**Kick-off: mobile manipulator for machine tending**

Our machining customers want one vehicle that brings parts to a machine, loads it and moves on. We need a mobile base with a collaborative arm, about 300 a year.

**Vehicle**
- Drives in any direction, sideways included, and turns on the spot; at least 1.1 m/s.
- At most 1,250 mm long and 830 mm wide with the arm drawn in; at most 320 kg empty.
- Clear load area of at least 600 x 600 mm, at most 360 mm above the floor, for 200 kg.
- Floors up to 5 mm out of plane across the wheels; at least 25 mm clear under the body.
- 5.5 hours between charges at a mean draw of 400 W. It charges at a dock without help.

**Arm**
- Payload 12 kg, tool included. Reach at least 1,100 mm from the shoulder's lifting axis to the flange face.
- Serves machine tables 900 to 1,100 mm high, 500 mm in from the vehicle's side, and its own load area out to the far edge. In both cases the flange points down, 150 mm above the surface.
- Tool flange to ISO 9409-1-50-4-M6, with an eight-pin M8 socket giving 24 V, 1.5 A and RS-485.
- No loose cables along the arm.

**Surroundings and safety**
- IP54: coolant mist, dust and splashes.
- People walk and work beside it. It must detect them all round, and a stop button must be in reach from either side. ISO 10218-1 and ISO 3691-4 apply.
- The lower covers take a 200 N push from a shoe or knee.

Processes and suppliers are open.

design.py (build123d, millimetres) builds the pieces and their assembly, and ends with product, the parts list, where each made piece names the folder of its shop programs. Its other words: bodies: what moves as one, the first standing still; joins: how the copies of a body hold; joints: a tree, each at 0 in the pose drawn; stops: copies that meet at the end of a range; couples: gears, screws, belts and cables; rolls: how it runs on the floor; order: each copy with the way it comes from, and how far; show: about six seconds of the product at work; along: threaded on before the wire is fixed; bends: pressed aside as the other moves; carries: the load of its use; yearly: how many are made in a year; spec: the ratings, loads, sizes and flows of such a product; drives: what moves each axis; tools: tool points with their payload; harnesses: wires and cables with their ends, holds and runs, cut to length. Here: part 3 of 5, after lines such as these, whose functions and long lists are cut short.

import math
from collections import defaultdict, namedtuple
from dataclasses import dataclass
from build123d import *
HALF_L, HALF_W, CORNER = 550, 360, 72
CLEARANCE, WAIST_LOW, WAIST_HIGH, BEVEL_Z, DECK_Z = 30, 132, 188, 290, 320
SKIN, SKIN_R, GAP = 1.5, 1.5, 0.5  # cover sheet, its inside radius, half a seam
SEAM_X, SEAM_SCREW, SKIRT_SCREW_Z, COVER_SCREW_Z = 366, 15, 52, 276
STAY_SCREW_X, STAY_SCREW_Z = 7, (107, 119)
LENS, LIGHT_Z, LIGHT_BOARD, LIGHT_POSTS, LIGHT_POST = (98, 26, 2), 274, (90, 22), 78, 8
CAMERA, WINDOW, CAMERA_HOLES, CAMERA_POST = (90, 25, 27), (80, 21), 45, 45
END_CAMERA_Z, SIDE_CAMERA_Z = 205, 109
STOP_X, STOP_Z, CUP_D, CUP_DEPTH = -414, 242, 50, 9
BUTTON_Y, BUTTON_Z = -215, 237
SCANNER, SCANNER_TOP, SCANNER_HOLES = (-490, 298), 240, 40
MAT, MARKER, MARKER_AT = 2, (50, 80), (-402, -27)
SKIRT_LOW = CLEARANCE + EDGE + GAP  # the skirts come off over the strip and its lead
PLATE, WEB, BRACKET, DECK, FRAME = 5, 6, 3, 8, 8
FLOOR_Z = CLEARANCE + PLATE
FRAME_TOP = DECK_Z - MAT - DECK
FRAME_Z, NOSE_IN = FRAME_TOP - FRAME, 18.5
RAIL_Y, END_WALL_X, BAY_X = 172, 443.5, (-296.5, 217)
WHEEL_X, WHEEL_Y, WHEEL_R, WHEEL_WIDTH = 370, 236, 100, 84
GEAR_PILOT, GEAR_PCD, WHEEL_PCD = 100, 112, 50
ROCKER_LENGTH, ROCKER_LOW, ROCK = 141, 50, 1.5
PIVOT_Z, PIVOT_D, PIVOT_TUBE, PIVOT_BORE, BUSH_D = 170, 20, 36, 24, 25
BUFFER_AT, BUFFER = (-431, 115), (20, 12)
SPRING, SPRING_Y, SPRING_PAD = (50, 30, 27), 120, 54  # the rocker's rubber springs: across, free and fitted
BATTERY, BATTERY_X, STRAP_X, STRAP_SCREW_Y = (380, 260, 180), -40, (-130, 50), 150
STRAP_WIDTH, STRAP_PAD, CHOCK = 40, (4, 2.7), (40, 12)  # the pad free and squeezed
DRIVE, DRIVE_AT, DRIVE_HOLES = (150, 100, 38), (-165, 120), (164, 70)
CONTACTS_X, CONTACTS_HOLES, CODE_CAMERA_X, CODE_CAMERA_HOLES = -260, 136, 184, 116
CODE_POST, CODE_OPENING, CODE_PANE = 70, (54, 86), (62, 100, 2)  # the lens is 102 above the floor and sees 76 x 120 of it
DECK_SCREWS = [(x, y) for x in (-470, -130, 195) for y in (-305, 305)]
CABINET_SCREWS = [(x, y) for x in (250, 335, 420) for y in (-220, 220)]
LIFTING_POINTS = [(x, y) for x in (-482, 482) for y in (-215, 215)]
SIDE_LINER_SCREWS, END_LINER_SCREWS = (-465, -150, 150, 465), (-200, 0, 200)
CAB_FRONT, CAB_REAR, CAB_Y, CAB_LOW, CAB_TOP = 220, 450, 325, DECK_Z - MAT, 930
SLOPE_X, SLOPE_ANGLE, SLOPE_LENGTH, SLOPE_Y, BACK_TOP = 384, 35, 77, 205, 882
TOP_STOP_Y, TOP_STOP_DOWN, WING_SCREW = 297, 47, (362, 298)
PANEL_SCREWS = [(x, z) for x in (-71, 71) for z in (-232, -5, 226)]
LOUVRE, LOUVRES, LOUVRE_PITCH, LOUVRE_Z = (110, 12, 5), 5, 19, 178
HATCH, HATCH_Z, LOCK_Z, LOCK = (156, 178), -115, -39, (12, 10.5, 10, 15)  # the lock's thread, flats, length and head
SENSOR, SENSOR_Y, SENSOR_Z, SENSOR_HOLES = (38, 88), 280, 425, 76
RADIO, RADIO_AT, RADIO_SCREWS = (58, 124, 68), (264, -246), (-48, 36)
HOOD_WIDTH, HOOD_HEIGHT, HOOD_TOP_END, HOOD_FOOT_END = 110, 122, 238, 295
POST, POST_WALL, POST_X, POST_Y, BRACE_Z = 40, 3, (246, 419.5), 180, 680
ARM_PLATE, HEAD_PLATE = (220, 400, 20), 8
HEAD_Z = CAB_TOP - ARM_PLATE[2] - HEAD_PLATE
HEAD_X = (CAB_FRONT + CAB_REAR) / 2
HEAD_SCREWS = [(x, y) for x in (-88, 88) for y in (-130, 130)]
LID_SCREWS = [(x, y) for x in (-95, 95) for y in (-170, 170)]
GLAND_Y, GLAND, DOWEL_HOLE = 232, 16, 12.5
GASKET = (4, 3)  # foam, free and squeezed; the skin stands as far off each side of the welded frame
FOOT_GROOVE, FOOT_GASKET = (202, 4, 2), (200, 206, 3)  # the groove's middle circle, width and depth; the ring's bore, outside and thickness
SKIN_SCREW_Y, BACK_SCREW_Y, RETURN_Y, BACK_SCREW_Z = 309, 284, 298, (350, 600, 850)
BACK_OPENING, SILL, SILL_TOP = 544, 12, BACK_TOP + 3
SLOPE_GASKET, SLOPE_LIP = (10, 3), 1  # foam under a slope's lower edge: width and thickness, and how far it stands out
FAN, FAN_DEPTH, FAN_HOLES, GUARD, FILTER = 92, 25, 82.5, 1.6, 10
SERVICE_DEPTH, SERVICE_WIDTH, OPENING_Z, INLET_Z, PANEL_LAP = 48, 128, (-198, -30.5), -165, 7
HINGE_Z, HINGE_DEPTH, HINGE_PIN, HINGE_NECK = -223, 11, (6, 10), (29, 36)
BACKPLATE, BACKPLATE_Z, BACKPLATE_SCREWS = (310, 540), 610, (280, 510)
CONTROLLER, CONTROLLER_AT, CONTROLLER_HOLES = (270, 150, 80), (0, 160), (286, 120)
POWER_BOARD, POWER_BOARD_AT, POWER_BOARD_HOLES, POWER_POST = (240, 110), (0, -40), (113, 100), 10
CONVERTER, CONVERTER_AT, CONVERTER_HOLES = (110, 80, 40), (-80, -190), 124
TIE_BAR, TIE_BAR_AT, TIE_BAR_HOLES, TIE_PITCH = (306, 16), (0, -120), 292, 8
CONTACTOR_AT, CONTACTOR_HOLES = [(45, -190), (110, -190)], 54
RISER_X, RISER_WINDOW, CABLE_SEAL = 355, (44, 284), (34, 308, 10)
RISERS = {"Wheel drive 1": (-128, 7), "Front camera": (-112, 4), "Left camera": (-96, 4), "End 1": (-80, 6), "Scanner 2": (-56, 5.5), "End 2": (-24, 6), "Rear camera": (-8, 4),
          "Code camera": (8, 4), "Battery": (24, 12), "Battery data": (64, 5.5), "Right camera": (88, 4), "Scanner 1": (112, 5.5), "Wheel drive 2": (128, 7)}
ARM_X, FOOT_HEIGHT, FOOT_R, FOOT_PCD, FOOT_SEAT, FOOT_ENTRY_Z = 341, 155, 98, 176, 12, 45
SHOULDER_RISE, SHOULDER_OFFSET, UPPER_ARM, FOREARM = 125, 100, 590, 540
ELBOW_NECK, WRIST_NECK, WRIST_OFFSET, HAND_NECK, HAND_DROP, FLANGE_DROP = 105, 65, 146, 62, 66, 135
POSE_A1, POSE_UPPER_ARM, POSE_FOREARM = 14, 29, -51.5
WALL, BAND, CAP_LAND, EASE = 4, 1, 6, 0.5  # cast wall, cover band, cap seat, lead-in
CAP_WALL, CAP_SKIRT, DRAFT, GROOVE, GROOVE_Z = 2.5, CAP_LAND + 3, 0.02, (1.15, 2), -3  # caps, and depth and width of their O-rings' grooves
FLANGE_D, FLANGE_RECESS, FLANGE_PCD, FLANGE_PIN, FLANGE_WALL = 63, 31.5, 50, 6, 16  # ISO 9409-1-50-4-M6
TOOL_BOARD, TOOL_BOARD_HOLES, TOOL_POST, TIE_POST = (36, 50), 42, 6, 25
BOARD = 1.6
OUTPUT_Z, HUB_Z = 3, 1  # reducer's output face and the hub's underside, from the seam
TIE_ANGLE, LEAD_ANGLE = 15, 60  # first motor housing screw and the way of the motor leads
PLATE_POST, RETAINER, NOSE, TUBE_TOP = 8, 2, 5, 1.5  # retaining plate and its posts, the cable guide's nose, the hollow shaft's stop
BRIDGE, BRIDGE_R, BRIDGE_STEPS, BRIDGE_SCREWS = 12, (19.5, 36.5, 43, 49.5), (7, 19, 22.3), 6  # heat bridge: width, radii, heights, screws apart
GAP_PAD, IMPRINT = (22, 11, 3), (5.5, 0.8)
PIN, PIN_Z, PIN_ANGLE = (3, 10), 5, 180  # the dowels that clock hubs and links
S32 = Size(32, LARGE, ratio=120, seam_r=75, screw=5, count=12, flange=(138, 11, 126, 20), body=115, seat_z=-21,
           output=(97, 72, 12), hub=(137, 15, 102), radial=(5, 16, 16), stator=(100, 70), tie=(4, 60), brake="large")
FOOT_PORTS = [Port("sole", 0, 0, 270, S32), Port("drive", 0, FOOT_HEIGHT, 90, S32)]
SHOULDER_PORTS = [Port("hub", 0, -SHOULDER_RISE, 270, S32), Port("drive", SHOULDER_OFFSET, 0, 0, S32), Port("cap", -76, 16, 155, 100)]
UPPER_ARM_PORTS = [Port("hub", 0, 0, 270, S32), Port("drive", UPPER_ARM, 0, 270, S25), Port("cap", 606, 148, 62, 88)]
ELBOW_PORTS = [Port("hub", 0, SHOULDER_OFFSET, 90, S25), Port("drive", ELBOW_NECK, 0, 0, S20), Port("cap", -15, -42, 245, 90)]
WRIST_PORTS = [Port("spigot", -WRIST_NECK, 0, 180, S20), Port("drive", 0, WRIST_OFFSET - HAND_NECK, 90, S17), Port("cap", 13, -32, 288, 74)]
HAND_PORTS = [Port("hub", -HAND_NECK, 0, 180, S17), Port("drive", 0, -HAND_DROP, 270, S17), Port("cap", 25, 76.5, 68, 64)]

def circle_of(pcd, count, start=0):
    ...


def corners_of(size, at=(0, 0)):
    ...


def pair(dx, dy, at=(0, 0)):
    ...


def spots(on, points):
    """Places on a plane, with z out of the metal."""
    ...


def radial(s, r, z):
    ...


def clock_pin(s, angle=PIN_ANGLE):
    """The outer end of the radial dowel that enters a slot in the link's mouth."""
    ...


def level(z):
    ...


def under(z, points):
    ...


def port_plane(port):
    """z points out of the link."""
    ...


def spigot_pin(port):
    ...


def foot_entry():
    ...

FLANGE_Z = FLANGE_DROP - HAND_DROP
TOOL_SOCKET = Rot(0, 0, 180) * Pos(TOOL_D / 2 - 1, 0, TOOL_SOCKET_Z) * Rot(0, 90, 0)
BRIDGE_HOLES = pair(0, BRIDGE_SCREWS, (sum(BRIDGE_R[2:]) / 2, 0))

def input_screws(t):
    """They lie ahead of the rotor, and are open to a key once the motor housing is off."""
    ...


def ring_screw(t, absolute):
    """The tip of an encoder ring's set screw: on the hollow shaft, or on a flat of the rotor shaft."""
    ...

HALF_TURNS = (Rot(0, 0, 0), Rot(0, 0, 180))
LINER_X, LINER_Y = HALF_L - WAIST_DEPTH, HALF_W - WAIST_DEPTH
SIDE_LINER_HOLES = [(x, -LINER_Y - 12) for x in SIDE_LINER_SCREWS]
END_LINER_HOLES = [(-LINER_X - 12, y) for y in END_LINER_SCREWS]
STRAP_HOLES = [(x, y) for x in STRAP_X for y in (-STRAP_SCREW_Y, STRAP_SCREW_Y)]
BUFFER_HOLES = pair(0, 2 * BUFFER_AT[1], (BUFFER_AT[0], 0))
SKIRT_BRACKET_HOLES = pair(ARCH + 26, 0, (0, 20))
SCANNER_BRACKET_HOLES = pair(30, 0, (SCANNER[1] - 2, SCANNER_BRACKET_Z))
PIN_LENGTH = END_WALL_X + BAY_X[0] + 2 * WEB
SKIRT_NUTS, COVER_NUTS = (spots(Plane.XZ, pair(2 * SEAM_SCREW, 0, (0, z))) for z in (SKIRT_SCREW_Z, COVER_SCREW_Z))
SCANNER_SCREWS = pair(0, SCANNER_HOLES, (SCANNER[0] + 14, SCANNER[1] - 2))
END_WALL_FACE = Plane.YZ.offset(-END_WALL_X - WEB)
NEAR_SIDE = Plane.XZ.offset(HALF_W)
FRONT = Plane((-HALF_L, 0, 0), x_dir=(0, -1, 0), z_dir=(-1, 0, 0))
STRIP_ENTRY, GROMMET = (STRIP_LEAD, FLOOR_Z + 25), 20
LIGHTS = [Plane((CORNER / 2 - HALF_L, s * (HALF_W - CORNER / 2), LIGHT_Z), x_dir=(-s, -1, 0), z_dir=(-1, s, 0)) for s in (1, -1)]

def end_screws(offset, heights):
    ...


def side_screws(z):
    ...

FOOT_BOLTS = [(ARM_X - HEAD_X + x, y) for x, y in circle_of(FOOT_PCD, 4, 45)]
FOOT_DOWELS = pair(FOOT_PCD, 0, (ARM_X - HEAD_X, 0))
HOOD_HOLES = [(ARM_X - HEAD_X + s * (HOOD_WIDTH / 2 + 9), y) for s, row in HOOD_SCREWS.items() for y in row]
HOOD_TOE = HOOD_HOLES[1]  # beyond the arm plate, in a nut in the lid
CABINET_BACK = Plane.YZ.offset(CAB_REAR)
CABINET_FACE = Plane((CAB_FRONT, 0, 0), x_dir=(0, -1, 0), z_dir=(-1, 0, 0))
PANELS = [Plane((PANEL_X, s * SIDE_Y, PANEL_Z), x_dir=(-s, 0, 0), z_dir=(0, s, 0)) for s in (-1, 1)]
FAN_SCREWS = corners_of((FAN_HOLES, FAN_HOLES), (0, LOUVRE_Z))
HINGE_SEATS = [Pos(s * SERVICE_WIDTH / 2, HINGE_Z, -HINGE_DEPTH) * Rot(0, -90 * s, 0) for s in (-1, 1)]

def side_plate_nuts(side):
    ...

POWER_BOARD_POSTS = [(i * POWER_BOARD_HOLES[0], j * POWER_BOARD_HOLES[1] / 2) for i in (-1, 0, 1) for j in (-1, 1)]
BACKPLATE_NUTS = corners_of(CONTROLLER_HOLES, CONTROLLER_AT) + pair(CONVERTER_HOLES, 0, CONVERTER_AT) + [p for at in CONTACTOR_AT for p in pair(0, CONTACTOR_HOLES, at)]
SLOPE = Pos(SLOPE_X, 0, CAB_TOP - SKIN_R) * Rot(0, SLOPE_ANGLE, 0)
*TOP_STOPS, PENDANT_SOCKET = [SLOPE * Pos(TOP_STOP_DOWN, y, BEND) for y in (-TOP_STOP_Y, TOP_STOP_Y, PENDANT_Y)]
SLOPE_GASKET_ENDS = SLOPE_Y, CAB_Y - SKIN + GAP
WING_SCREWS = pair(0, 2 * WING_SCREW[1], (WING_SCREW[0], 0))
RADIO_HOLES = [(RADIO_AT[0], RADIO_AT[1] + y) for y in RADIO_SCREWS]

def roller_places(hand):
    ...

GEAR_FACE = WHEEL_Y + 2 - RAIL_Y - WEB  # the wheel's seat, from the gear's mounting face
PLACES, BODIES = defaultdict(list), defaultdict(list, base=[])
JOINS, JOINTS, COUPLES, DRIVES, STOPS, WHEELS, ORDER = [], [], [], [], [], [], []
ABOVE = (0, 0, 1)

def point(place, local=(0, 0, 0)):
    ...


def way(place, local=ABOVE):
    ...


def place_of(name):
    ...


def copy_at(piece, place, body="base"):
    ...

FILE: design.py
class Bench:
    """A list of assembly steps: the whole product's, or those of a group that is built aside."""

    def __init__(self, name=None, body="base"):
        self.name, self.body, self.steps = name, body, [] if name else ORDER

    def step(self, names, come=ABOVE, travel=60):
        self.steps.append({"put": names, "from": list(come), "travel": travel} if self.steps else {"put": names})
        return names

    def put(self, piece, place, come=None, travel=60, body=None, **joins):
        """It comes along its own z unless told otherwise. joins: weld=[copies], glue=[copies] and so on."""
        name, = self.step([copy_at(piece, place, body or self.body)], come or way(place), travel)
        JOINS.extend([name, other, kind] for kind, others in joins.items() for other in others)
        return name

    def many(self, piece, places, travel=30, body=None):
        if all(way(p) == way(places[0]) for p in places):
            return self.step([copy_at(piece, p, body or self.body) for p in places], way(places[0]), travel)
        return [self.put(piece, p, travel=travel, body=body) for p in places]

    def on(self, piece, frame, z, points, travel=30, body=None):
        return self.many(piece, [frame * Pos(x, y, z) for x, y in points], travel, body)

    def below(self, piece, frame, z, points, travel=30, body=None):
        return self.many(piece, [frame * p for p in under(z, points)], travel, body)

    def take(self, group, come=ABOVE, travel=200, lift=0):
        """With a lift, it comes in that much higher and is set down."""
        self.steps.append({"group": group.name, "steps": group.steps})
        if lift:
            self.steps.append({"put": [f"@{group.name}"], "path": [[0, 0, lift], [travel * v for v in come]]})
        else:
            self.step([f"@{group.name}"], come, travel)

    def clinched(self, piece, place, d, holes_at, come, travel=60, thick=BRACKET, **joins):
        """A sheet that gets its nuts under the press, from behind, before it is fitted."""
        sheet = Bench(f"{piece.lower()} {len(PLACES[piece]) + 1}", self.body)
        name = sheet.put(piece, place, **joins)
        for at in holes_at:
            sheet.put(f"Clinch nut M{d}", place * at * Pos(0, 0, -thick) * Rot(180, 0, 0), travel=10, press=[name])
        self.take(sheet, come, travel)
        return name

    def led(self, piece, place, *moves, body="base"):
        """It comes round a corner. moves: each a way and a length, from its place outward."""
        name = copy_at(piece, place, body)
        self.steps.append({"put": [name], "path": [[length * v for v in along] for along, length in moves]})
        return name

    def soft(self, piece, place, body="base"):
        name = copy_at(piece, place, body)
        self.steps.append({"put": [name], "in_place": "opened"})
        return name

    def device(self, piece, place, grip):
        name = self.put(piece, place)
        self.put("Ring nut", place * Pos(0, 0, -grip) * Rot(180, 0, 0), travel=35)
        return name


def hinge(name, on, moves, place, span=None, **more):
    JOINTS.append({"name": name, "type": "hinge", "on": on, "moves": moves, "at": point(place), "axis": way(place), **({"range": span} if span else {}), **more})


def across(x):
    return Plane.YZ.offset(x).location


def lengthwise(y):
    """A plate of web thickness whose middle lies at y."""
    return Plane.XZ.offset(-y - WEB / 2).location


def wheel_module(bench, name, x, side, carrier):
    gear = Plane((x, side * (RAIL_Y + WEB), WHEEL_R), x_dir=(-side, 0, 0), z_dir=(0, side, 0)).location
    hand = side * (-1 if x > 0 else 1)  # the four rollers on the floor lie in a diamond, so that the base turns on the spot
    centre = gear * Pos(0, 0, GEAR_FACE - 2)

    def over_sill(names, out, lift):
        bench.steps.append({"put": names, "path": [[0, side * out, 0], [0, 0, lift], [0, side * 200, 0]]})
        return names

    unit = over_sill([copy_at("Wheel gearmotor", gear, carrier), copy_at("Wheel flange", gear, name)], 30, 3)
    bench.on("Cap screw M6x14", gear, 8, circle_of(GEAR_PCD, 6), body=carrier)
    label = "right" if hand > 0 else "left"
    hub = copy_at(f"Wheel hub {label}", centre, name)
    hinge(name, carrier, name, Pos(x, side * WHEEL_Y, WHEEL_R) * Rot(-90, 0, 0))
    rollers = []
    for k, place in enumerate(roller_places(hand), 1):
        rollers.append(copy_at(f"Roller {label}", centre * place, f"{name} roller {k}"))
        hinge(f"{name} roller {k}", name, f"{name} roller {k}", centre * place)
    over_sill([hub, *rollers], 51, SKIRT_LOW + 2)
    bench.on("Cap screw M6x16", centre, 10, circle_of(WHEEL_PCD, 6), 60, name)
    DRIVES.append({"joint": name, "by": unit, "rated": 19.2, "peak": 48, "speed": 937.5, "brake": True})
    WHEELS.append([name, *rollers])


COVER_SEAMS = [turn * Pos(x, SKIN - HALF_W, 0) for turn in HALF_TURNS for x in (-SEAM_X, SEAM_X)]


def build_chassis(main):
    floor = main.put("Floor plate", Pos(0, 0, CLEARANCE))
    for turn in HALF_TURNS:
        main.put("Strip rail", turn * Pos(0, 0, CLEARANCE), weld=[floor])
    rails = [main.put("Rail", lengthwise(s * (RAIL_Y + WEB / 2)), ABOVE, weld=[floor]) for s in (-1, 1)]
    walls = [main.put("Bay wall", across(x), ABOVE, 300, weld=[floor, *rails]) for x in BAY_X]
    walls += [main.put("End wall", turn * END_WALL_FACE.location, ABOVE, 300, weld=[floor, *rails * k]) for k, turn in enumerate(HALF_TURNS)]
    chocks = [Pos(x, y) * Rot(0, 0, 90) for x, y in corners_of((BATTERY[0] + CHOCK[1] + 2, 200), (BATTERY_X, 0))]
    chocks += [Pos(*at) for at in pair(0, BATTERY[1] + CHOCK[1] + 2, (BATTERY_X, 0))]
    inset = SKIN + GAP + CHOCK[1] / 2
    chocks += [Pos(*at) for at in corners_of((240, 2 * (HALF_W - inset)))]
    chocks += [turn * Pos(HALF_L - inset, y) * Rot(0, 0, 90) for turn in HALF_TURNS for y in END_LINER_SCREWS]
    for place in chocks:
        main.put("Chock", Pos(0, 0, FLOOR_Z) * place, weld=[floor])
    frame = main.put("Top frame", Pos(0, 0, FRAME_Z), weld=rails + walls)
    for place in spots(level(FRAME_Z), LIFTING_POINTS):
        main.put("Lifting boss", place, (0, 0, -1), weld=[frame])
    for place in COVER_SEAMS:
        main.clinched("Cover bracket", place, 5, COVER_NUTS, way(place, (0, -1, 0)), weld=[frame])
    buffers = main.on("Rubber buffer", Pos(), FLOOR_Z, BUFFER_HOLES, 12)

    rocker, start = Bench("rocker axle", "rocker"), -WHEEL_X - ROCKER_LENGTH / 2
    pivot = Pos(start, 0, PIVOT_Z) * Rot(0, 90, 0)
    tube = rocker.put("Pivot tube", pivot)
    webs = [rocker.put("Rocker web", across(x), (s, 0, 0), weld=[tube]) for x, s in ((start, -1), (start + ROCKER_LENGTH - WEB, 1))]
    for s in (-1, 1):
        rocker.put("Rocker cheek", Pos(-WHEEL_X, 0, 0) * lengthwise(s * (RAIL_Y + WEB / 2)), (0, s, 0), weld=webs)
    for seat in spots(level(FLOOR_Z + SPRING[2]), pair(0, 2 * SPRING_Y, (-WHEEL_X, 0))):
        rocker.put("Spring pad", seat, (0, 0, -1), weld=webs)
        rocker.put("Rocker spring", seat, (0, 0, -1))
    for end in (Rot(180, 0, 0), Pos(0, 0, ROCKER_LENGTH)):
        rocker.put("Pivot bush", pivot * end, press=[tube])
    main.take(rocker, (0, -1, 0), 600, lift=BUFFER[1])  # a clamp draws it down onto its springs while the pin goes in
    pin = Pos(-END_WALL_X - WEB, 0, PIVOT_Z) * Rot(0, 90, 0)
    main.put("Pivot pin", pin, (-1, 0, 0), 200)
    main.put("Pivot washer", pin * Pos(0, 0, PIN_LENGTH))
    main.put("Cap screw M8x16", pin * Pos(0, 0, PIN_LENGTH + 3))
    hinge("rocker", "base", "rocker", pivot, [-ROCK, ROCK], holds_by="load")  # the floor sets it; its springs take 340 N m of roll before a buffer meets
    STOPS.extend({"joint": "rocker", "at": at, "between": [webs[0], buffer]} for at, buffer in zip((ROCK, -ROCK), buffers))
    for side, label in ((-1, "left"), (1, "right")):
        wheel_module(main, f"front {label} wheel", -WHEEL_X, side, "rocker")
    for side, label in ((1, "right"), (-1, "left")):
        wheel_module(main, f"rear {label} wheel", WHEEL_X, side, "base")


RAIL_FACE = Plane.XZ.offset(RAIL_Y + WEB).location


def build_base_electrics(main):
    contacts, camera = Pos(CONTACTS_X, 0, FLOOR_Z), Pos(CODE_CAMERA_X, 0, FLOOR_Z)
    main.led("Charging contacts", contacts, (ABOVE, 20), ((1, 0, 0), -CONTACTS_X / 2), (ABOVE, 300))
    main.on("Button screw M4x8", contacts, 3, pair(0, CONTACTS_HOLES))
    main.led("Code window", camera, (ABOVE, 20), ((1, 0, 0), -CODE_CAMERA_X / 2), (ABOVE, 300))
    JOINS.append(["Code window-1", "Floor plate-1", "glue"])
    main.on(f"Standoff M4x{CODE_POST}", camera, 0, pair(0, CODE_CAMERA_HOLES))
    main.led("Code camera", camera * Pos(0, 0, CODE_POST), (ABOVE, 20), ((1, 0, 0), -CODE_CAMERA_X / 2), (ABOVE, 300))
    main.on("Button screw M4x8", camera, CODE_POST + 3, pair(0, CODE_CAMERA_HOLES))
    main.put("Battery", Pos(BATTERY_X, 0, FLOOR_Z), travel=320)
    for k, x in enumerate(STRAP_X, 1):
        padded = Bench(f"padded strap {k}")
        strap = padded.put("Battery strap", Pos(x, 0, FLOOR_Z))
        for _, y in pair(0, BATTERY[1] - STRAP_WIDTH - 10):
            padded.put("Strap pad", Pos(x, y, FLOOR_Z + BATTERY[2] + STRAP_PAD[1]), (0, 0, -1), glue=[strap])
        main.take(padded, travel=320)
    main.on("Button screw M5x8", Pos(), FLOOR_Z + BRACKET, STRAP_HOLES)
    for turn, end in zip(HALF_TURNS, ("front", "rear")):
        drive = turn * RAIL_FACE * Pos(*DRIVE_AT)
        main.put("Wheel drive", drive, travel=220)
        main.on("Button screw M4x8", drive, 3, corners_of(DRIVE_HOLES))
        for piece, place, z, screws, niche in (("Side liner", Pos(0, -LINER_Y, 0), SIDE_CAMERA_Z, SIDE_LINER_HOLES, LINER_X - 39),
                                               ("End liner", Pos(-LINER_X, 0, 0) * Rot(0, 0, -90), END_CAMERA_Z, END_LINER_HOLES, 41 - LINER_Y)):
            wall, face = Bench(f"{piece.lower()} {end}"), turn * place * Plane.XZ.location * Pos(0, z)
            wall.put("Depth camera", face * Pos(0, 0, CAMERA_POST))
            wall.below("Standoff M3x45", face, CAMERA_POST, pair(CAMERA_HOLES, 0))
            sheet = wall.put(piece, turn * place, way(face, (0, 0, -1)))
            for x, height in [(0, z)] + [STRIP_ENTRY] * (piece == "End liner"):
                wall.put("Grommet", face * Pos(x, height - z), way(face, (0, 0, -1)), 15)
            wall.below("Button screw M3x6", face, -SKIN, pair(CAMERA_HOLES, 0))
            wall.put("Niche shield", face * Pos(niche, (WAIST_LOW + WAIST_HIGH) / 2 - z), glue=[sheet])
            main.take(wall, way(face), 150, lift=FRAME + 1)
            main.on("Button screw M4x6", turn, FLOOR_Z + SKIN, screws, 15)
        scanner = Bench(f"{end} scanner")
        scanner.put("Safety scanner", turn * Pos(*SCANNER, SCANNER_TOP))
        scanner.put("Scanner bracket", turn)
        scanner.on("Button screw M5x10", turn, SCANNER_TOP + BRACKET, SCANNER_SCREWS)
        main.take(scanner, way(turn, (-1, 0, 0)), 120)
        main.below("Button screw M5x10", turn * END_WALL_FACE.location, -BRACKET, SCANNER_BRACKET_HOLES)
    for place in COVER_SEAMS:
        main.clinched("Skirt bracket", place, 5, SKIRT_NUTS, way(place, (0, -0.8, 0.6)))
        main.on("Button screw M4x8", place, FLOOR_Z + BRACKET, SKIRT_BRACKET_HOLES, 15)


BACKPLATE_FACE = across(POST_X[0] + POST / 2 + BRACKET) * Pos(0, BACKPLATE_Z)


def fit_hatch(main, panel, label):
    """A quarter turn of its lock frees the hatch, which folds down on two hidden arms."""
    door, lock, plate = f"{label} hatch", f"{label} lock", f"Side plate {label}-1"
    main.put("Hatch gasket", panel * Pos(0, HATCH_Z), glue=[plate])
    leaf = Bench(door, door)
    sheet = leaf.put("Hatch", panel * Pos(0, HATCH_Z, GASKET[1]))
    arms = [leaf.put("Hinge arm", panel * across(x - WEB / 2) * Pos(HINGE_Z, -HINGE_DEPTH), way(panel, (0, 0, -1)), weld=[sheet])
            for x, _ in pair(SERVICE_WIDTH - WEB - 4.2, 0)]
    main.take(leaf, way(panel), 70, lift=34)
    seats = [panel * seat for seat in HINGE_SEATS]
    for seat in seats:
        main.put("Nylon washer", seat, (0, 0, -1), 20)
        main.led("Hinge screw", seat, (way(seat), 25), (ABOVE, -20), (way(panel), -70))
        main.led("Lock nut M5", seat * Pos(0, 0, -2) * Rot(180, 0, 0), (way(seat), -12), (way(panel), -70))
    at = panel * Pos(0, LOCK_Z, GASKET[1] + SKIN) * Rot(0, 0, 90)
    unit = main.step([copy_at("Lock barrel", at, door), copy_at("Lock plug", at, lock)], way(at))
    main.led("Barrel nut", at * under(-SKIN, [(0, 0)])[0], (way(at), -70), ((1, 0, 0), 200), body=door)
    cam = main.put("Lock cam", at, way(at, (0, 0, -1)), 70, lock)
    hinge(door, "base", door, seats[0], [0, 90], after={lock: 90}, holds_by=[cam, plate])
    hinge(lock, door, lock, at, [0, 90], holds_by=unit)
    STOPS.append({"joint": door, "at": 90, "between": [arms[0], plate]})


def build_cabinet(main):
    frame = Bench("cabinet frame")
    deck = frame.put("Rear deck", Pos(0, 0, FRAME_TOP))
    posts = {(x, s): frame.put("Post", Pos(x, s * POST_Y, CAB_LOW), weld=[deck]) for x in POST_X for s in (-1, 1)}
    for _, z in pair(0, BACKPLATE_SCREWS[1], (0, BACKPLATE_Z)):
        frame.put("Crossbar", across(POST_X[0] + POST / 2 - FRAME) * Pos(0, z), (-1, 0, 0), weld=[posts[POST_X[0], s] for s in (-1, 1)])
    sills = [frame.put("Sill", across(POST_X[1] + POST / 2) * Pos(0, z), weld=[posts[POST_X[1], s] for s in (-1, 1)] + more)
             for z, more in ((CAB_LOW + SILL / 2, [deck]), (SILL_TOP - SILL / 2, []))]
    frame.put("Head plate", Pos(HEAD_X, 0, HEAD_Z), weld=posts.values())
    for s, label, panel in zip((-1, 1), ("near", "far"), PANELS):
        braces = [frame.put("Brace", Pos(x, s * (POST_Y + POST / 2), BRACE_Z) * Rot(-90 * s, 0, 0), weld=[posts[x, s]]) for x in POST_X]
        plate = frame.clinched(f"Side plate {label}", Pos(), 4, side_plate_nuts(s), (0, s, 0), 100, weld=[deck, *braces])
        frame.put("Service bracket", panel.location, (0, -s, 0), 60, weld=[plate])
        frame.put("Lid bracket", Pos(WING_SCREW[0], 0) * HALF_TURNS[s < 0], ABOVE, weld=[plate])
    main.take(frame)
    main.on("Cap screw M8x16", Pos(), CAB_LOW, CABINET_SCREWS)
    head = Pos(HEAD_X, 0, CAB_TOP)
    plate = main.put("Arm plate", head * Pos(0, 0, -ARM_PLATE[2]))
    main.on("Countersunk screw M8x30", head, 0, HEAD_SCREWS, 40)
    for x, y in FOOT_DOWELS:
        main.put("Dowel", head * Pos(x, y, -10), press=[plate])
    main.put("Foot gasket", Pos(ARM_X, 0, CAB_TOP - FOOT_GROOVE[2]), glue=[plate])
    main.put("Cable seal", Pos(RISER_X, 0, CAB_LOW), travel=30, glue=[deck])
    main.device("Rescue inlet", PANELS[1].location * Pos(0, INLET_Z, -SERVICE_DEPTH), 2)
    draughts = Pos(0, 0, -FAN_DEPTH) * Rot(0, 0, 180), Rot(180, 0, 0)  # the air crosses the cabinet, over the controller
    for panel, piece, blows in zip(PANELS, ("Isolator", "Release button"), draughts):
        main.device(piece, panel.location * Pos(0, HATCH_Z, -SERVICE_DEPTH), 2)
        seat, inward = panel.location * Pos(0, 0, -BRACKET - FILTER), way(panel.location, (0, 0, -1))
        main.put("Filter frame", seat * Pos(0, LOUVRE_Z), inward)
        main.put("Fan", seat * Pos(0, LOUVRE_Z) * blows, inward)
        main.below("Fan guard", seat, -FAN_DEPTH, [(0, LOUVRE_Z)])
        main.on("Countersunk screw M3x45", panel.location, 0, FAN_SCREWS, 55)
        main.below("Nut M3", seat, -FAN_DEPTH - GUARD, FAN_SCREWS)
        main.put("Filter mat", seat * Pos(0, LOUVRE_Z, GUARD))  # changed with the service panel off

    gear, face = Bench("control panel"), BACKPLATE_FACE
    backplate = gear.put("Backplate", face * Pos(0, 0, -BRACKET))
    for place in under(-BRACKET, BACKPLATE_NUTS):
        gear.put("Clinch nut M4", face * place, travel=10, press=[backplate])
    for piece, at, screws in (("Controller", CONTROLLER_AT, corners_of(CONTROLLER_HOLES)), ("Converter", CONVERTER_AT, pair(CONVERTER_HOLES, 0)),
                              *[("Contactor", at, pair(0, CONTACTOR_HOLES)) for at in CONTACTOR_AT]):
        gear.put(piece, face * Pos(*at), travel=100)
        gear.on("Button screw M4x8", face * Pos(*at), 3, screws, 100)
    board = face * Pos(*POWER_BOARD_AT)
    gear.on("Standoff M3x10", board, 0, POWER_BOARD_POSTS, 100)
    gear.put("Power board", board * Pos(0, 0, POWER_POST), travel=100)
    gear.on("Button screw M3x6", board, POWER_POST + BOARD, POWER_BOARD_POSTS, 100)
    bar = face * Pos(*TIE_BAR_AT)
    gear.on("Standoff M3x45", bar, 0, pair(TIE_BAR_HOLES, 0), 100)
    gear.put("Tie bar", bar * Pos(0, 0, CAMERA_POST), travel=100)
    gear.on("Button screw M3x6", bar, CAMERA_POST + 2, pair(TIE_BAR_HOLES, 0), 100)
    main.take(gear, (1, 0, 0), 300, lift=(CAB_LOW + SILL_TOP) / 2 - BACKPLATE_Z)
    main.on("Button screw M5x10", face, 0, corners_of(BACKPLATE_SCREWS), 220)

    sensors = spots(CABINET_FACE, pair(2 * SENSOR_Y, 0, (0, SENSOR_Z)))
    main.clinched("Cabinet skin", Pos(), 3, [sensor * Pos(*at) for sensor in sensors for at in pair(0, SENSOR_HOLES)], ABOVE, 650, SKIN)
    main.on("Button screw M4x8", CABINET_BACK.location, 0, [(s * SKIN_SCREW_Y, z) for s in (-1, 1) for z in BACK_SCREW_Z])
    for sensor in sensors:
        main.put("Deck sensor", sensor)
        main.on("Black screw M3x8", sensor, 3, pair(0, SENSOR_HOLES))

    for sill in sills:
        main.put("Sill gasket", place_of(sill) * Pos(0, 0, WEB), glue=[sill])
    lid = Bench("lid")
    top = lid.put("Cabinet lid", Pos())
    for y in (SLOPE_Y + GAP, SKIN - GAP - SLOPE_Y):
        lid.put("Lid gusset", Plane.XZ.offset(-y).location, (0, 0, -1), weld=[top])
    lid.put("Clinch nut M4", head * under(0, [HOOD_TOE])[0], travel=10, press=[top])
    for place in under(SKIN_R, pair(0, sum(SLOPE_GASKET_ENDS), (SLOPE_LENGTH + SLOPE_LIP - SLOPE_GASKET[0] / 2, 0))):
        lid.put("Slope gasket", SLOPE * place, travel=20, glue=[top])
    for place in TOP_STOPS:
        lid.device("Stop button", place, SKIN)
    lid.device("Pendant socket", PENDANT_SOCKET, SKIN)
    lid.put("Cable gland", Pos(ARM_X, GLAND_Y, CAB_TOP + SKIN))
    lid.below("Gland nut", Pos(), CAB_TOP, [(ARM_X, GLAND_Y)])
    lid.device("Antenna", Pos(*RADIO_AT, CAB_TOP + SKIN), SKIN)
    lid.put("Radio housing", Pos(*RADIO_AT, CAB_TOP + SKIN))
    lid.below("Tapping screw", Pos(), CAB_TOP, RADIO_HOLES)
    main.take(lid)
    main.on("Button screw M4x10", head, SKIN, LID_SCREWS)
    for panel, label in zip(PANELS, ("near", "far")):
        fit_hatch(main, panel.location, label)
        main.soft("Panel gasket", panel.location)  # tucked under the skin's edge
        main.on("Panel spacer", panel.location, 0, PANEL_SCREWS)
        main.put("Service panel", panel.location * Pos(0, 0, GASKET[1]))
        main.on("Button screw M4x10", panel.location, GASKET[1] + SKIN, PANEL_SCREWS)


LINKS = ["base", "shoulder", "upper arm", "elbow", "forearm", "hand", "tool flange"]
# The base travels at speed only with the arm drawn in over the deck.
# The ranges are the joints' own; the controller narrows them, pose by pose, where the arm would meet deck or cabinet
AXES = [([-180 - POSE_A1, 180 - POSE_A1], 280, 400, 120), ([-90 - POSE_UPPER_ARM, 270 - POSE_UPPER_ARM], 280, 400, 120),
        ([-160 - POSE_UPPER_ARM + POSE_FOREARM, 160 - POSE_UPPER_ARM + POSE_FOREARM], 130, 200, 150), ([-180, 180], 38, 70, 180),
        ([-90 + POSE_FOREARM, 270 + POSE_FOREARM], 38, 70, 180), ([-360, 360], 38, 55, 180)]
Cartridge = namedtuple("Cartridge", "size place stator brake board plate guide")
CARTRIDGES = []


def arm_joint(bench, s, fixed, turning):
    """Builds a joint's cartridge aside, bolts it into its link, and fits the seal and the output hub."""
    k, t = len(CARTRIDGES), s.train
    axis, out, rotor = f"A{k + 1}", LINKS[k + 1], f"A{k + 1} rotor"
    unit, back = Bench(f"{axis} cartridge", LINKS[k]), way(fixed, (0, 0, -1))
    # The bench fixture holds the reducer by its output's tapped holes, and the housing hangs free. The dowel is pressed through a bush
    # in that fixture and the hollow shaft against it, so neither force passes the crossed rollers.
    output, _, wave = unit.step([copy_at(f"Reducer output {s.name}", turning, out), copy_at(f"Reducer housing {s.name}", fixed, LINKS[k]),
                                 copy_at(f"Wave generator {s.name}", fixed, rotor)])
    unit.put("Clocking pin", turning * Pos(*s.dowel[0], OUTPUT_Z - 2 * PIN[0]), body=out, press=[output])
    balanced = Bench(f"{axis} balanced rotor", rotor)
    shaft = balanced.put(f"Rotor shaft {t.name}", fixed)
    magnets = balanced.put(f"Rotor {s.name}", fixed, back, 80, glue=[shaft])
    unit.take(balanced, back, 40)
    unit.many("Countersunk screw M3x8", [fixed * p for p in input_screws(t)], 12, rotor)
    can = Bench(f"{axis} stator", LINKS[k])
    housing = can.put(f"Motor housing {s.name}", fixed)
    stator = can.put(f"Stator {s.name}", fixed, glue=[housing])
    unit.take(can, back, 100)
    unit.below(f"Cap screw M{s.tie[0]}x{s.tie[1]}", fixed, t.rear_z, circle_of(s.tie_pcd, 4, TIE_ANGLE), 80)
    races = unit.step([copy_at(f"Bearing {t.bearing[0]} {race}", fixed * Pos(0, 0, t.bearing_z), body) for race, body in (("outer", LINKS[k]), ("inner", rotor))], back)
    JOINS.append([races[1], shaft, "press"])
    unit.put(f"Wave washer {t.name}", fixed * Pos(0, 0, t.rear_z), back)
    brake, _ = unit.step([copy_at(f"Brake {s.brake}", fixed, LINKS[k]), copy_at(f"Brake disc {s.brake}", fixed, rotor)], back)
    unit.below(f"Cap screw M{t.screw}x{t.brake[3]}", fixed, t.rear_z - t.brake[3] + 5, circle_of(t.brake[2], 3))
    unit.put(f"Hollow shaft {t.name}", turning, back, 160, out, press=[output])
    unit.put(f"Motor encoder ring {t.name}", fixed, back, body=rotor)
    unit.put("Set screw", fixed * ring_screw(t, False) * Pos(0, 0, 6), travel=12, body=rotor)
    unit.below(f"Standoff M{t.screw}x{t.post}", fixed, t.rear_z, circle_of(t.post_pcd, 3))
    for angle in s.bridges:
        foot = fixed * Rot(0, 0, angle) * Pos(0, 0, t.rear_z)
        bridge = unit.put("Heat bridge", foot, back)
        unit.below("Cap screw M2.5x12", foot, -BRIDGE_STEPS[0], BRIDGE_HOLES)
        unit.put("Gap pad", foot * Pos(BRIDGE_R[0] + GAP_PAD[0] / 2, 0, -BRIDGE_STEPS[2]), back, glue=[bridge])
    board = unit.put(f"Drive board {t.name}", fixed * Pos(0, 0, t.board_z) * Rot(180, 0, 0))
    unit.below(f"Standoff M{t.screw}x{PLATE_POST}", fixed, t.board_z - BOARD, circle_of(t.post_pcd, 3))
    unit.put(f"Absolute encoder ring {t.name}", fixed, back, body=out)
    unit.put("Set screw", fixed * ring_screw(t, True) * Pos(0, 0, 6), travel=12, body=out)
    retainer = Bench(f"{axis} retainer", LINKS[k])
    plate = retainer.put(f"Retaining plate {t.name}", fixed * Pos(0, 0, t.plate_back))
    guide = retainer.put(f"Cable guide {t.name}", fixed, glue=[plate])
    retainer.put(f"Guide bush {t.name}", fixed * Pos(0, 0, t.guide_floor), press=[guide])
    races = retainer.step([copy_at(f"Tail bearing {t.name} {race}", fixed * Pos(0, 0, t.tube_end), body) for race, body in (("outer", LINKS[k]), ("inner", out))], way(fixed))
    JOINS.append([races[0], guide, "glue"])
    unit.take(retainer, back, 40)
    unit.below(f"Cap screw M{t.screw}x6", fixed, t.plate_back, circle_of(t.post_pcd, 3))
    bench.take(unit, way(fixed), 170)
    bench.on(f"Cap screw M{s.screw}x{s.flange[3]}", fixed, s.seat_z + s.flange[1], circle_of(s.flange[2], s.count), 40, LINKS[k])
    bench.put(f"Joint seal {s.name}", fixed, body=LINKS[k], press=[f"{['Foot', *CASTINGS][k]}-1"])
    pinned = Bench(f"{axis} hub", out)
    hub = pinned.put(f"Output hub {s.name}", turning)
    pinned.put("Clocking pin", turning * clock_pin(s) * Pos(0, 0, -PIN[1]), travel=15, press=[hub])
    bench.take(pinned, way(turning), 60)
    bench.on(f"Cap screw M{s.screw}x{s.output[2]}", turning, s.web_z, circle_of(s.output[1], s.count), body=out)

    span, rated, peak, speed = AXES[k]
    hinge(axis, LINKS[k], out, fixed, span)
    hinge(rotor, LINKS[k], rotor, fixed)
    COUPLES.append({"follows": rotor, "drive": axis, "ratio": -s.ratio, "between": [wave, output], "unit": True})
    DRIVES.append({"joint": axis, "by": [stator, magnets], "rated": rated, "peak": peak, "speed": speed, "brake": True})
    CARTRIDGES.append(Cartridge(s, fixed, stator, brake, board, plate, guide))


def seam(bench, s, place, body, band=None):
    """Radial screws of class 10.9, and the band that covers them."""
    bench.many(f"Countersunk screw M{s.radial[0]}x{s.radial[1]}", [place * p for p in radial(s, s.seam_r - BAND, s.radial_z)], s.radial[1] + 2, body)
    bench.soft(band or f"Cover band {s.name}", place, body)


FOOT_AT = Pos(ARM_X, 0, CAB_TOP) * Rot(90, 0, 0)
SHOULDER_AT = FOOT_AT * Pos(0, FOOT_HEIGHT + SHOULDER_RISE) * Rot(0, 90 + POSE_A1, 0)
UPPER_ARM_AT = SHOULDER_AT * Plane((SHOULDER_OFFSET, 0, 0), x_dir=(0, 0, -1), z_dir=(0, -1, 0)).location * Rot(0, POSE_UPPER_ARM, 0)
ELBOW_AT = UPPER_ARM_AT * Pos(UPPER_ARM, -SHOULDER_OFFSET) * Rot(0, POSE_FOREARM - POSE_UPPER_ARM, 0)
FOREARM_AT = ELBOW_AT * port_plane(ELBOW_PORTS[1]).location
WRIST_AT = ELBOW_AT * Pos(FOREARM, 0)
HAND_AT = WRIST_AT * Pos(0, WRIST_OFFSET) * Rot(0, -90 - POSE_FOREARM, 0) * Rot(0, 0, 90)
FLANGE_AT = HAND_AT * port_plane(HAND_PORTS[1]).location
CASTINGS = {"Shoulder": (SHOULDER_AT, SHOULDER_PORTS, "shoulder"), "Upper arm": (UPPER_ARM_AT, UPPER_ARM_PORTS, "upper arm"),
            "Elbow": (ELBOW_AT, ELBOW_PORTS, "elbow"), "Wrist housing": (WRIST_AT, WRIST_PORTS, "forearm"), "Hand housing": (HAND_AT, HAND_PORTS, "hand")}

CLOCKING = dict(zip(CASTINGS, (180, 180, 0, -45, 0)))  # of the cartridge in each link, so that its inlet lies under the cap

def build_arm(main):
    """The arm is built, wired and run on a stand, and is hoisted onto the cabinet whole."""
    arm = Bench("arm")
    arm.put("Foot", FOOT_AT)
    arm.put("Arm socket", FOOT_AT * foot_entry())
    size, drive = S32, FOOT_AT * port_plane(FOOT_PORTS[1]).location
    for piece, (at, ports, body) in CASTINGS.items():
        mouth = at * port_plane(ports[0]).location
        if ports[0].kind == "spigot":
            arm_joint(arm, size, drive, FOREARM_AT)
            arm.put("Forearm", FOREARM_AT, body=body)
            seam(arm, size, FOREARM_AT, body)
            pinned = Bench("pinned wrist", body)
            housing = pinned.put(piece, at)
            pinned.put("Clocking pin", at * spigot_pin(ports[0]) * Pos(0, 0, -PIN[1]), travel=15, press=[housing])
            arm.take(pinned, way(drive), 40)
        else:
            mouth *= Rot(180, 0, 0)
            arm_joint(arm, size, drive, mouth)
            arm.put(piece, at, way(drive), 40, body)
        seam(arm, size, mouth, body)
        size, drive = ports[1].size, at * port_plane(ports[1]).location * Rot(0, 0, CLOCKING[piece])
    arm_joint(arm, size, drive, FLANGE_AT)
    tool, floor = Bench("tool flange", "tool flange"), FLANGE_AT * Pos(0, 0, FLANGE_Z - FLANGE_WALL) * Rot(180, 0, 0)
    tool.put("Tool flange", FLANGE_AT)
    tool.on("Standoff M3x6", floor, 0, pair(0, TOOL_BOARD_HOLES), 60)
    tool.put("Tool board", floor * Pos(0, 0, TOOL_POST))
    for piece, at in zip(("Button screw M3x6", f"Standoff M3x{TIE_POST}"), pair(0, TOOL_BOARD_HOLES)):
        tool.put(piece, floor * Pos(*at, TOOL_POST + BOARD))
    tool.put("Tool socket", FLANGE_AT * TOOL_SOCKET)
    arm.take(tool, way(FLANGE_AT), 60)
    seam(arm, size, FLANGE_AT, "tool flange", "Flange band")
    for piece, (at, ports, body) in CASTINGS.items():
        name, place = piece.removesuffix(" housing") + " cap", at * port_plane(ports[2]).location
        arm.soft(f"O-ring {ports[2].size}", place * Pos(0, 0, GROOVE_Z), body)
        arm.put(name, place, body=body, snap=[f"{piece}-1"])
    main.take(arm)
    for x, y in FOOT_BOLTS:
        main.led("Cap screw M10x30", Pos(HEAD_X + x, y, CAB_TOP + FOOT_SEAT), (ABOVE, 50), ((1, 0, 0), math.copysign(200, x)))


COVER_TIES, COVER_TIES_AT = [], [(x, 268) for x in (160, 0, -200)]


def close_up(main):
    main.on("Button screw M4x8", Pos(), CAB_TOP + SKIN, WING_SCREWS)
    hood = main.led("Cable hood", Pos(ARM_X, 0, CAB_TOP + SKIN), (ABOVE, 5), ((0, 1, 0), 100))
    for s in (-1, 1):
        main.put("Hood gasket", Pos(0, 0, CAB_TOP + SKIN) * across(ARM_X - SKIN / 2 + s * (HOOD_WIDTH + SKIN) / 2), (0, 1, 0), 20, glue=[hood])
    main.on("Button screw M4x10", Pos(HEAD_X, 0, CAB_TOP), 2 * SKIN, HOOD_HOLES)

    for turn in HALF_TURNS:
        main.put("Switch strip", turn * Pos(0, 0, CLEARANCE), (0, 0, -1), 20, glue=["Strip rail-1", "Strip rail-2"])
    for turn, end in zip(HALF_TURNS, ("front", "rear")):
        ahead, aside = way(turn, (-1, 0, 0)), way(turn, (0, -1, 0))
        cover = Bench(f"{end} cover")
        sheet = cover.put("End cover", turn)
        cup = turn * NEAR_SIDE.location * Pos(STOP_X, STOP_Z)
        for light in (turn * plane.location for plane in LIGHTS):
            for place in under(0, pair(LIGHT_POSTS, 0)):
                cover.put("Clinch standoff", light * place, way(light), 20, press=[sheet])
            cover.put("Light lens", light, glue=[sheet])
            cover.put("Light board", light * Pos(0, 0, -LIGHT_POST - BOARD), way(light, (0, 0, -1)), 40)
            cover.below("Button screw M3x6", light, -LIGHT_POST - BOARD, pair(LIGHT_POSTS, 0))
        COVER_TIES.append([cover.put("Tie mount", turn * FRONT.location * p, glue=[sheet]) for p in under(-SKIN, COVER_TIES_AT)])
        cover.put("Stop cup", cup, glue=[sheet])
        cover.device("Stop button", cup * Pos(0, 0, -CUP_DEPTH), 2.5)
        cover.device("Push button", turn * FRONT.location * Pos(-BUTTON_Y, BUTTON_Z), SKIN)
        main.take(cover, ahead, 220)
        main.put("End skirt", turn, ahead, 220)
        main.put("Side cover", turn, aside)
        main.put("Side skirt", turn, aside, 100)
        heights = (SKIRT_SCREW_Z, COVER_SCREW_Z)
        main.many("Black screw M5x8", [turn * p for p in end_screws(SEAM_SCREW, heights) + side_screws(heights[0]) + side_screws(heights[1])])
        main.many("Button screw M3x6", [turn * p for p in end_screws(STAY_SCREW_X, STAY_SCREW_Z)])
    main.put("Cable seal", Pos(RISER_X, 0, CAB_LOW + CABLE_SEAL[2]) * Rot(0, 180, 0), (1, 0, 0), 150, glue=["Rear deck-1"])
    main.put("Back panel", across(CAB_REAR - SKIN), travel=40)
    main.on("Button screw M4x8", CABINET_BACK.location, 0, [(s * BACK_SCREW_Y, z) for s in (-1, 1) for z in BACK_SCREW_Z])
    deck = main.put("Deck plate", Pos(0, 0, FRAME_TOP))
    main.on("Countersunk screw M6x16", Pos(), CAB_LOW, DECK_SCREWS)
    main.on("Lifting plug", Pos(), CAB_LOW, LIFTING_POINTS)
    main.put("Deck mat", Pos(0, 0, CAB_LOW), rests=[deck])  # It is lifted to reach the front lifting points and the deck's screws, and so the battery.
    main.put("Marker plate", Pos(*MARKER_AT, CAB_LOW), glue=[deck])


for stage in (build_chassis, build_base_electrics, build_cabinet, build_arm, close_up):
    stage(Bench())


# ======================================================================== Wiring
# Rails. BAT: 51.2 V from the pack (40 A slow fuse inside) through the isolator to the power board, 38 A at most without end:
#     all four wheels at their rating (31 A), or the arm at 24 A (A2 at its rating takes 18), with 6 A for the converter.
#   +48V: BAT through both contactors in series; branches to the arm (25 A fuse; the wrist 10 A, on A3's board) and each wheel drive (20 A).
#     It is precharged through a contact of the first contactor, a transistor on PRIME and 47 ohms; then the second contactor closes.
#   +24V: from the converter, which is fed ahead of the contactors, so no stop cuts it; 5 A fuse, for controller, scanners, cameras, lights and coils.
#     Beside it AUX (2 A) for fans, deck sensors, buttons and the wheel drives' logic, and ARM24 (3 A) for the joints' logic and the tool's 1.5 A.
#   RUN: 24 V (5 A fuse; the arm 3 A) through a contact of each contactor. It feeds the arm's brakes and gate drivers, and the wheels' brake relays.
# Arm: supplies and CAN come in by a socket in the foot, and run from board to board through the hollow shafts. Each board has two processors.
#   One drives the motor, from its own current amplifiers and the motor's ring, and derates it by thermistors in the winding and at the bridge.
#   The other watches torque and speed, by amplifiers of its own and the output's ring. They compare; either can cut the bridge and shut the brake.
# Wheels: each dual drive reaches two motors, with their brakes and encoders, by screened hybrid cables. Their braking resistors serve the whole rail.
#   STO1 and STO2 are their own safe torque off. Each also holds one of two force-guided relays in series, which give WHEEL_BRAKE from RUN.
#   With both low the base is braked and without torque while the arm works; STILL, through both relays' break contacts, proves it.
# Stop: four buttons in series in two channels, each switch strip, the pendant and both scanners reach the controller's safety inputs.
#   It brakes all axes by their motors, shuts the brakes, then drops STO and both contactors. The mirror contacts must be shut before it starts again.
#   If a supply fails, a 24 V clamp across each coil shuts the arm's brakes in about 20 ms. Capacitors keep the motors holding for 40 ms or more.
# Release: the button behind the far hatch opens the wheels' brakes, and that of the joint picked on the pendant, only while it is held.
#   Its feed is FREE, which the controller gives only at rest with the contactors open, or 24 V from outside at the inlet, for a dead robot.
#   Both pass a relay that the stop buttons hold in, so each of them puts the brakes back on. HELD tells the controller that the button is pressed.
# CAN: the arm's line is terminated in the controller and on the tool board, the wheels' in both drives. The pack's own line
#   tells its charge and heat, and switches the charge port on at the dock.

BUS = [*["+48V"] * 5, "+24V", "CANH", *["GND"] * 5, "RUN", "CANL"]
WRIST_BUS = [*["+48V"] * 4, *["GND"] * 4, "+24V", "RUN", "CANH", "CANL"]
TOOL_BUS = ["+24V", "GND", "CANH", "CANL"]
BUS_AMPS, WRIST_AMPS, WHEEL_AMPS, PACK_AMPS = 24, 9, 17, 38
TOOL_PINS = ["RS485_A", "RS485_B", "IN2", "IN1", "TOOL", "OUT2", "OUT1", "GND"]
MOTOR_PINS = {"large": ["U", "V", "W", "FUSED", "WINDING", "U", "V", "W", "BRAKE", "GND"], "small": ["U", "U", "V", "V", "W", "W", "FUSED", "BRAKE", "WINDING", "GND"]}
PHASE_AMPS, BRAKE_AMPS = {"large": 17, "small": 4}, {"large": 0.42, "small": 0.25}
# Sockets of a drive board: supply in, supply out, motor, and the wrist's fused outlet; each with its radius, angle and nets.
DRIVE_SOCKETS = {
    "large": {"J1": ("Nano-Fit 2x7", 29, 60, BUS), "J2": ("Nano-Fit 2x7", 25, 180, BUS), "J3": ("Mini-Fit 2x5", 26, -LEAD_ANGLE, MOTOR_PINS["large"]),
              "J4": ("JST PHD 2x6", 35, 180, ["WRIST"] * 4 + WRIST_BUS[4:])},
    "small": {"J1": ("JST PHD 2x6", 21, 60, WRIST_BUS), "J2": ("JST PHD 2x6", 19, 180, WRIST_BUS), "J3": ("JST PHD 2x5", 18.5, -LEAD_ANGLE, MOTOR_PINS["small"])}}
LIGHT_PINS, LIGHT_SOCKET_X = ["RED", "GREEN", "BLUE", "GND"], 21
LAMPS = [f"{colour}{n}" for n in range(1, 5) for colour in LIGHT_PINS[:3]]
WHEEL_PINS = ["AUX", "STO1", "WHEEL_H", "GND", "GND", "GND", "WHEEL_BRAKE", "STO2", "WHEEL_L"]
# Sockets of the power board: kind, place, and the net of each pin.
POWER_SOCKETS = {
    "J1": ("XT90-M", (20, -32), ["GND", "BAT"]),
    "J2": ("XT90-F", (50, -32), ["BAT", "+48V"]),
    "J3": ("Mini-Fit 2x6", (-80, -32), ["DRIVE1"] * 3 + WHEEL_PINS),
    "J4": ("Mini-Fit 2x6", (96, -4), ["DRIVE2"] * 3 + WHEEL_PINS),
    "J5": ("Nano-Fit 2x7", (44, 36), [{"+48V": "ARM", "+24V": "ARM24", "RUN": "ARM_RUN"}.get(net, net) for net in BUS]),
    "J6": ("Mini-Fit 2x3", (-42, -32), ["CONVERTED", "CONVERTED", "LOGIC", "GND", "GND", "GND"]),
    "J7": ("Micro-Fit 2x12", (-32, 38), ["+24V", "GND", "CANH", "CANL", "WHEEL_H", "WHEEL_L", "A4", "B4", "A0", "CHAIN", "STO1", "STO2",
                                         "COIL1", "COIL2", "DECK2", "GND", "EDGE2", "RESET", "MIRROR", "EDGE1", "START", "DECK1", "STILL", "FREE"]),
    "J8": ("Micro-Fit 2x8", (-76, 14), ["A0", "A1", "B0", "B1", *LAMPS[0:3], "GND", *LAMPS[3:6], "GND", "AUX", "START", "EDGE1", "GND"]),
    "J9": ("Micro-Fit 2x8", (-30, 14), ["A1", "A2", "B1", "B2", *LAMPS[6:9], "GND", *LAMPS[9:], "GND", "AUX", "RESET", "EDGE2", "GND"]),
    "J10": ("Micro-Fit 2x4", (-76, 38), ["A2", "A3", "B2", "B3", "AUX", "GND", "DECK1", "GND"]),
    "J11": ("Micro-Fit 2x4", (76, 38), ["A3", "A4", "B3", "B4", "AUX", "GND", "DECK2", "GND"]),
    "J12": ("Micro-Fit 2x7", (90, -32), ["COIL1", "GND", "FEED", "HALF", "AUX", "SHUT1", "PRE_IN", "PRE_OUT", "COIL2", "GND", "HALF", "RUN", "SHUT1", "MIRROR"]),
    "J13": ("JST PHD 2x8", (16, 38), [*LAMPS, "HORN", "PRIME", "HELD", "GND"]),
    "J14": ("Micro-Fit 2x3", (100, 20), ["ARMED", "RELEASE", "AUX", "HELD", "INLET", "GND"]),
}
HARNESSES = []
X, Y, Z = (1, 0, 0), (0, 1, 0), ABOVE
BASE_WIRED, CABINET_WIRED = "Switch strip-2", "@lid"
TIE_BAR_FACE = BACKPLATE_FACE * Pos(*TIE_BAR_AT, CAMERA_POST + 2)
CONTROLLER_PORTS = BACKPLATE_FACE * Pos(CONTROLLER_AT[0], CONTROLLER_AT[1] - CONTROLLER[1] / 2)
COLOURS = {"+48V": "red", "+24V": "violet", "AUX": "violet", "RUN": "orange", "GND": "black", "CANH": "yellow", "CANL": "green", "U": "brown", "V": "blue", "W": "grey"}
# Cut lengths between the holds of each harness, in the order of its runs.
CUT_LENGTHS = {
    "A1 motor": [90, 75],
    "A2 motor": [90, 75],
    "A3 motor": [90, 80],
    "A4 motor": [70, 55],
    "A5 motor": [60, 50],
    "A6 motor": [70, 55],
    "A1 to A2": [37, 270, 50],
    "A2 to A3": [38, 805, 50],
    "A3 to A4": [55, 235, 37],
    "A4 to A5": [40, 655, 37],
    "A5 to A6": [40, 265, 37],
    "A6 to tool": [39, 155, 14],
    "Tool": [30],
    "Foot": [105],
    "Arm supply": [290, 235, 110],
    "Charge": [210],
    "Battery": [300, 54, 130, 165, 340],
    "Contactors": [135, 145],
    "Contactor link": [115],
    "Coils": [120, 110],
    "Release": [200, 240],
    "Converter": [85],
    "Controller": [95],
    "Signals": [105],
    "Wheel drive 1": [130, 215, 245, 180, 95],
    "Wheel motor 1": [115, 235],
    "Wheel motor 2": [150, 405],
    "Wheel drive 2": [115, 235, 180, 120],
    "Wheel motor 3": [115, 235],
    "Wheel motor 4": [150, 405],
    "Left camera": [235, 215, 270, 180, 195],
    "Right camera": [235, 215, 275, 180, 195],
    "Front camera": [170, 250, 205, 215, 240, 180, 195],
    "Rear camera": [225, 180, 195],
    "Code camera": [275, 180, 195],
    "Battery data": [295, 180, 175],
    "Scanner 1": [100, 280, 205, 215, 255, 180, 175],
    "Scanner 2": [100, 200, 180, 175],
    "Pendant": [210],
    "Antenna": [195],
    "End 1": [305, 120, 570, 180, 125, 55, 365],
    "Cover 1": [320, 240, 115, 165, 190, 110, 225],
    "End 2": [275, 180, 125, 55, 365],
    "Cover 2": [320, 240, 115, 165, 190, 110, 225],
    "Cabinet side 1": [320, 95, 275, 280],
    "Cabinet side 2": [320, 95, 275, 280],
}


def socket(on, by, place, at, out, row=X, **more):
    return {"on": on, "by": by, "at": point(place, at), "out": way(place, out), "row": way(place, row), **more}


def on_copy(name, by, at, out, row=X, **more):
    return socket(name, by, place_of(name), at, out, row, **more)


def power_socket(ref):
    return {"board": "Power board-1", "ref": ref, "keyed": "labelled"}


def controller_port(by, y, height=55):
    return socket("Controller-1", by, CONTROLLER_PORTS, (y, 0, height), (0, -1, 0), keyed="labelled")


def mount(on, at, normal, along, d):
    """A tie mount stuck on a face, and the hold that it gives a bundle of diameter d."""
    place = Plane(at, x_dir=along, z_dir=normal).location
    name = copy_at("Tie mount", place)
    JOINS.append([name, on, "glue"])
    first = "Arm plate-1" if on.startswith(("Post", "Side plate")) else "Charging contacts-1"
    ORDER.insert(next(k for k, step in enumerate(ORDER) if first in step.get("put", ())), {"put": [name], "from": way(place), "travel": 20})
    return {"tie": name, "at": point(place, (0, 0, 5.2 + d / 2)), "along": list(along)}


def on_rail(side, x, z, d, along=X):
    return mount(f"Rail-{1 + (side > 0)}", (x, side * RAIL_Y, z), (0, -side, 0), along, d)


def riser(name):
    """From the base up through the seal in the rear deck to the tie bar."""
    y, d = RISERS[name]
    return [[RISER_X, y, FRAME_Z], {"by": "Cable seal-1", "at": [RISER_X, y, CAB_LOW + CABLE_SEAL[2] / 2], "along": list(Z)}, [348, y, 420],
            {"tie": "Tie bar-1", "at": point(TIE_BAR_FACE, (y, 0, d / 2 + 0.2)), "along": list(Z)}]


def lane(side, z, d, xs):
    """Along the inside of a rail, and out through the rear bay wall."""
    return [*(on_rail(side, x, z, d) for x in xs), [220, side * 145, z - 4]]


def harness(name, after, ends, runs, wires=(), cables=(), cover=None):
    """In a run, a name is an end, a dict a hold and a list a point on the way."""
    holds, laid, lengths = [], [], iter(CUT_LENGTHS.get(name, ()))
    for run in runs:
        via = []
        for k, item in enumerate(run):
            if isinstance(item, dict):
                holds += [item] * (item not in holds)
                item = f"h{holds.index(item) + 1}"
            via += [item, next(lengths, 0)] if isinstance(item, str) and k < len(run) - 1 else [item]
        own_lead = ends.get(via[-1], {}).get("by") == "lead"
        laid.append({"via": via, "cover": cover} if cover and not own_lead else via)
    HARNESSES.append({"name": name, "after": after, "ends": ends, "holds": {f"h{k}": hold for k, hold in enumerate(holds, 1)}, "runs": laid,
                      "wires": list(wires), "cables": list(cables)})


def wire(net, start, end, gauge, amps=0.1, grade="PTFE"):
    return [net, start, end, f"AWG{gauge} {COLOURS.get(net.split('>')[-1], 'red' if amps > 1 else 'white')} {grade}", amps]


def main_lead(net, start, end, amps=PACK_AMPS):
    return [net, start, end, f"8 mm2 {COLOURS.get(net, 'red')} silicone", amps]


def bus_wires(source, nets, gauge, amps):
    """Fine-stranded wires, left loose between their ties so that they can twist."""
    share = round(amps / nets.count("+48V"), 2)
    loads = {"+48V": (gauge, share), "GND": (gauge, share), "+24V": (22, 2), "RUN": (22, 2)}
    return [wire(net if first == net else f"{first}>{net}", f"a.{k}", f"b.{k}", *loads.get(net, (26, 0.05)), "flex PTFE") for k, (first, net) in enumerate(zip(source, nets), 1)]
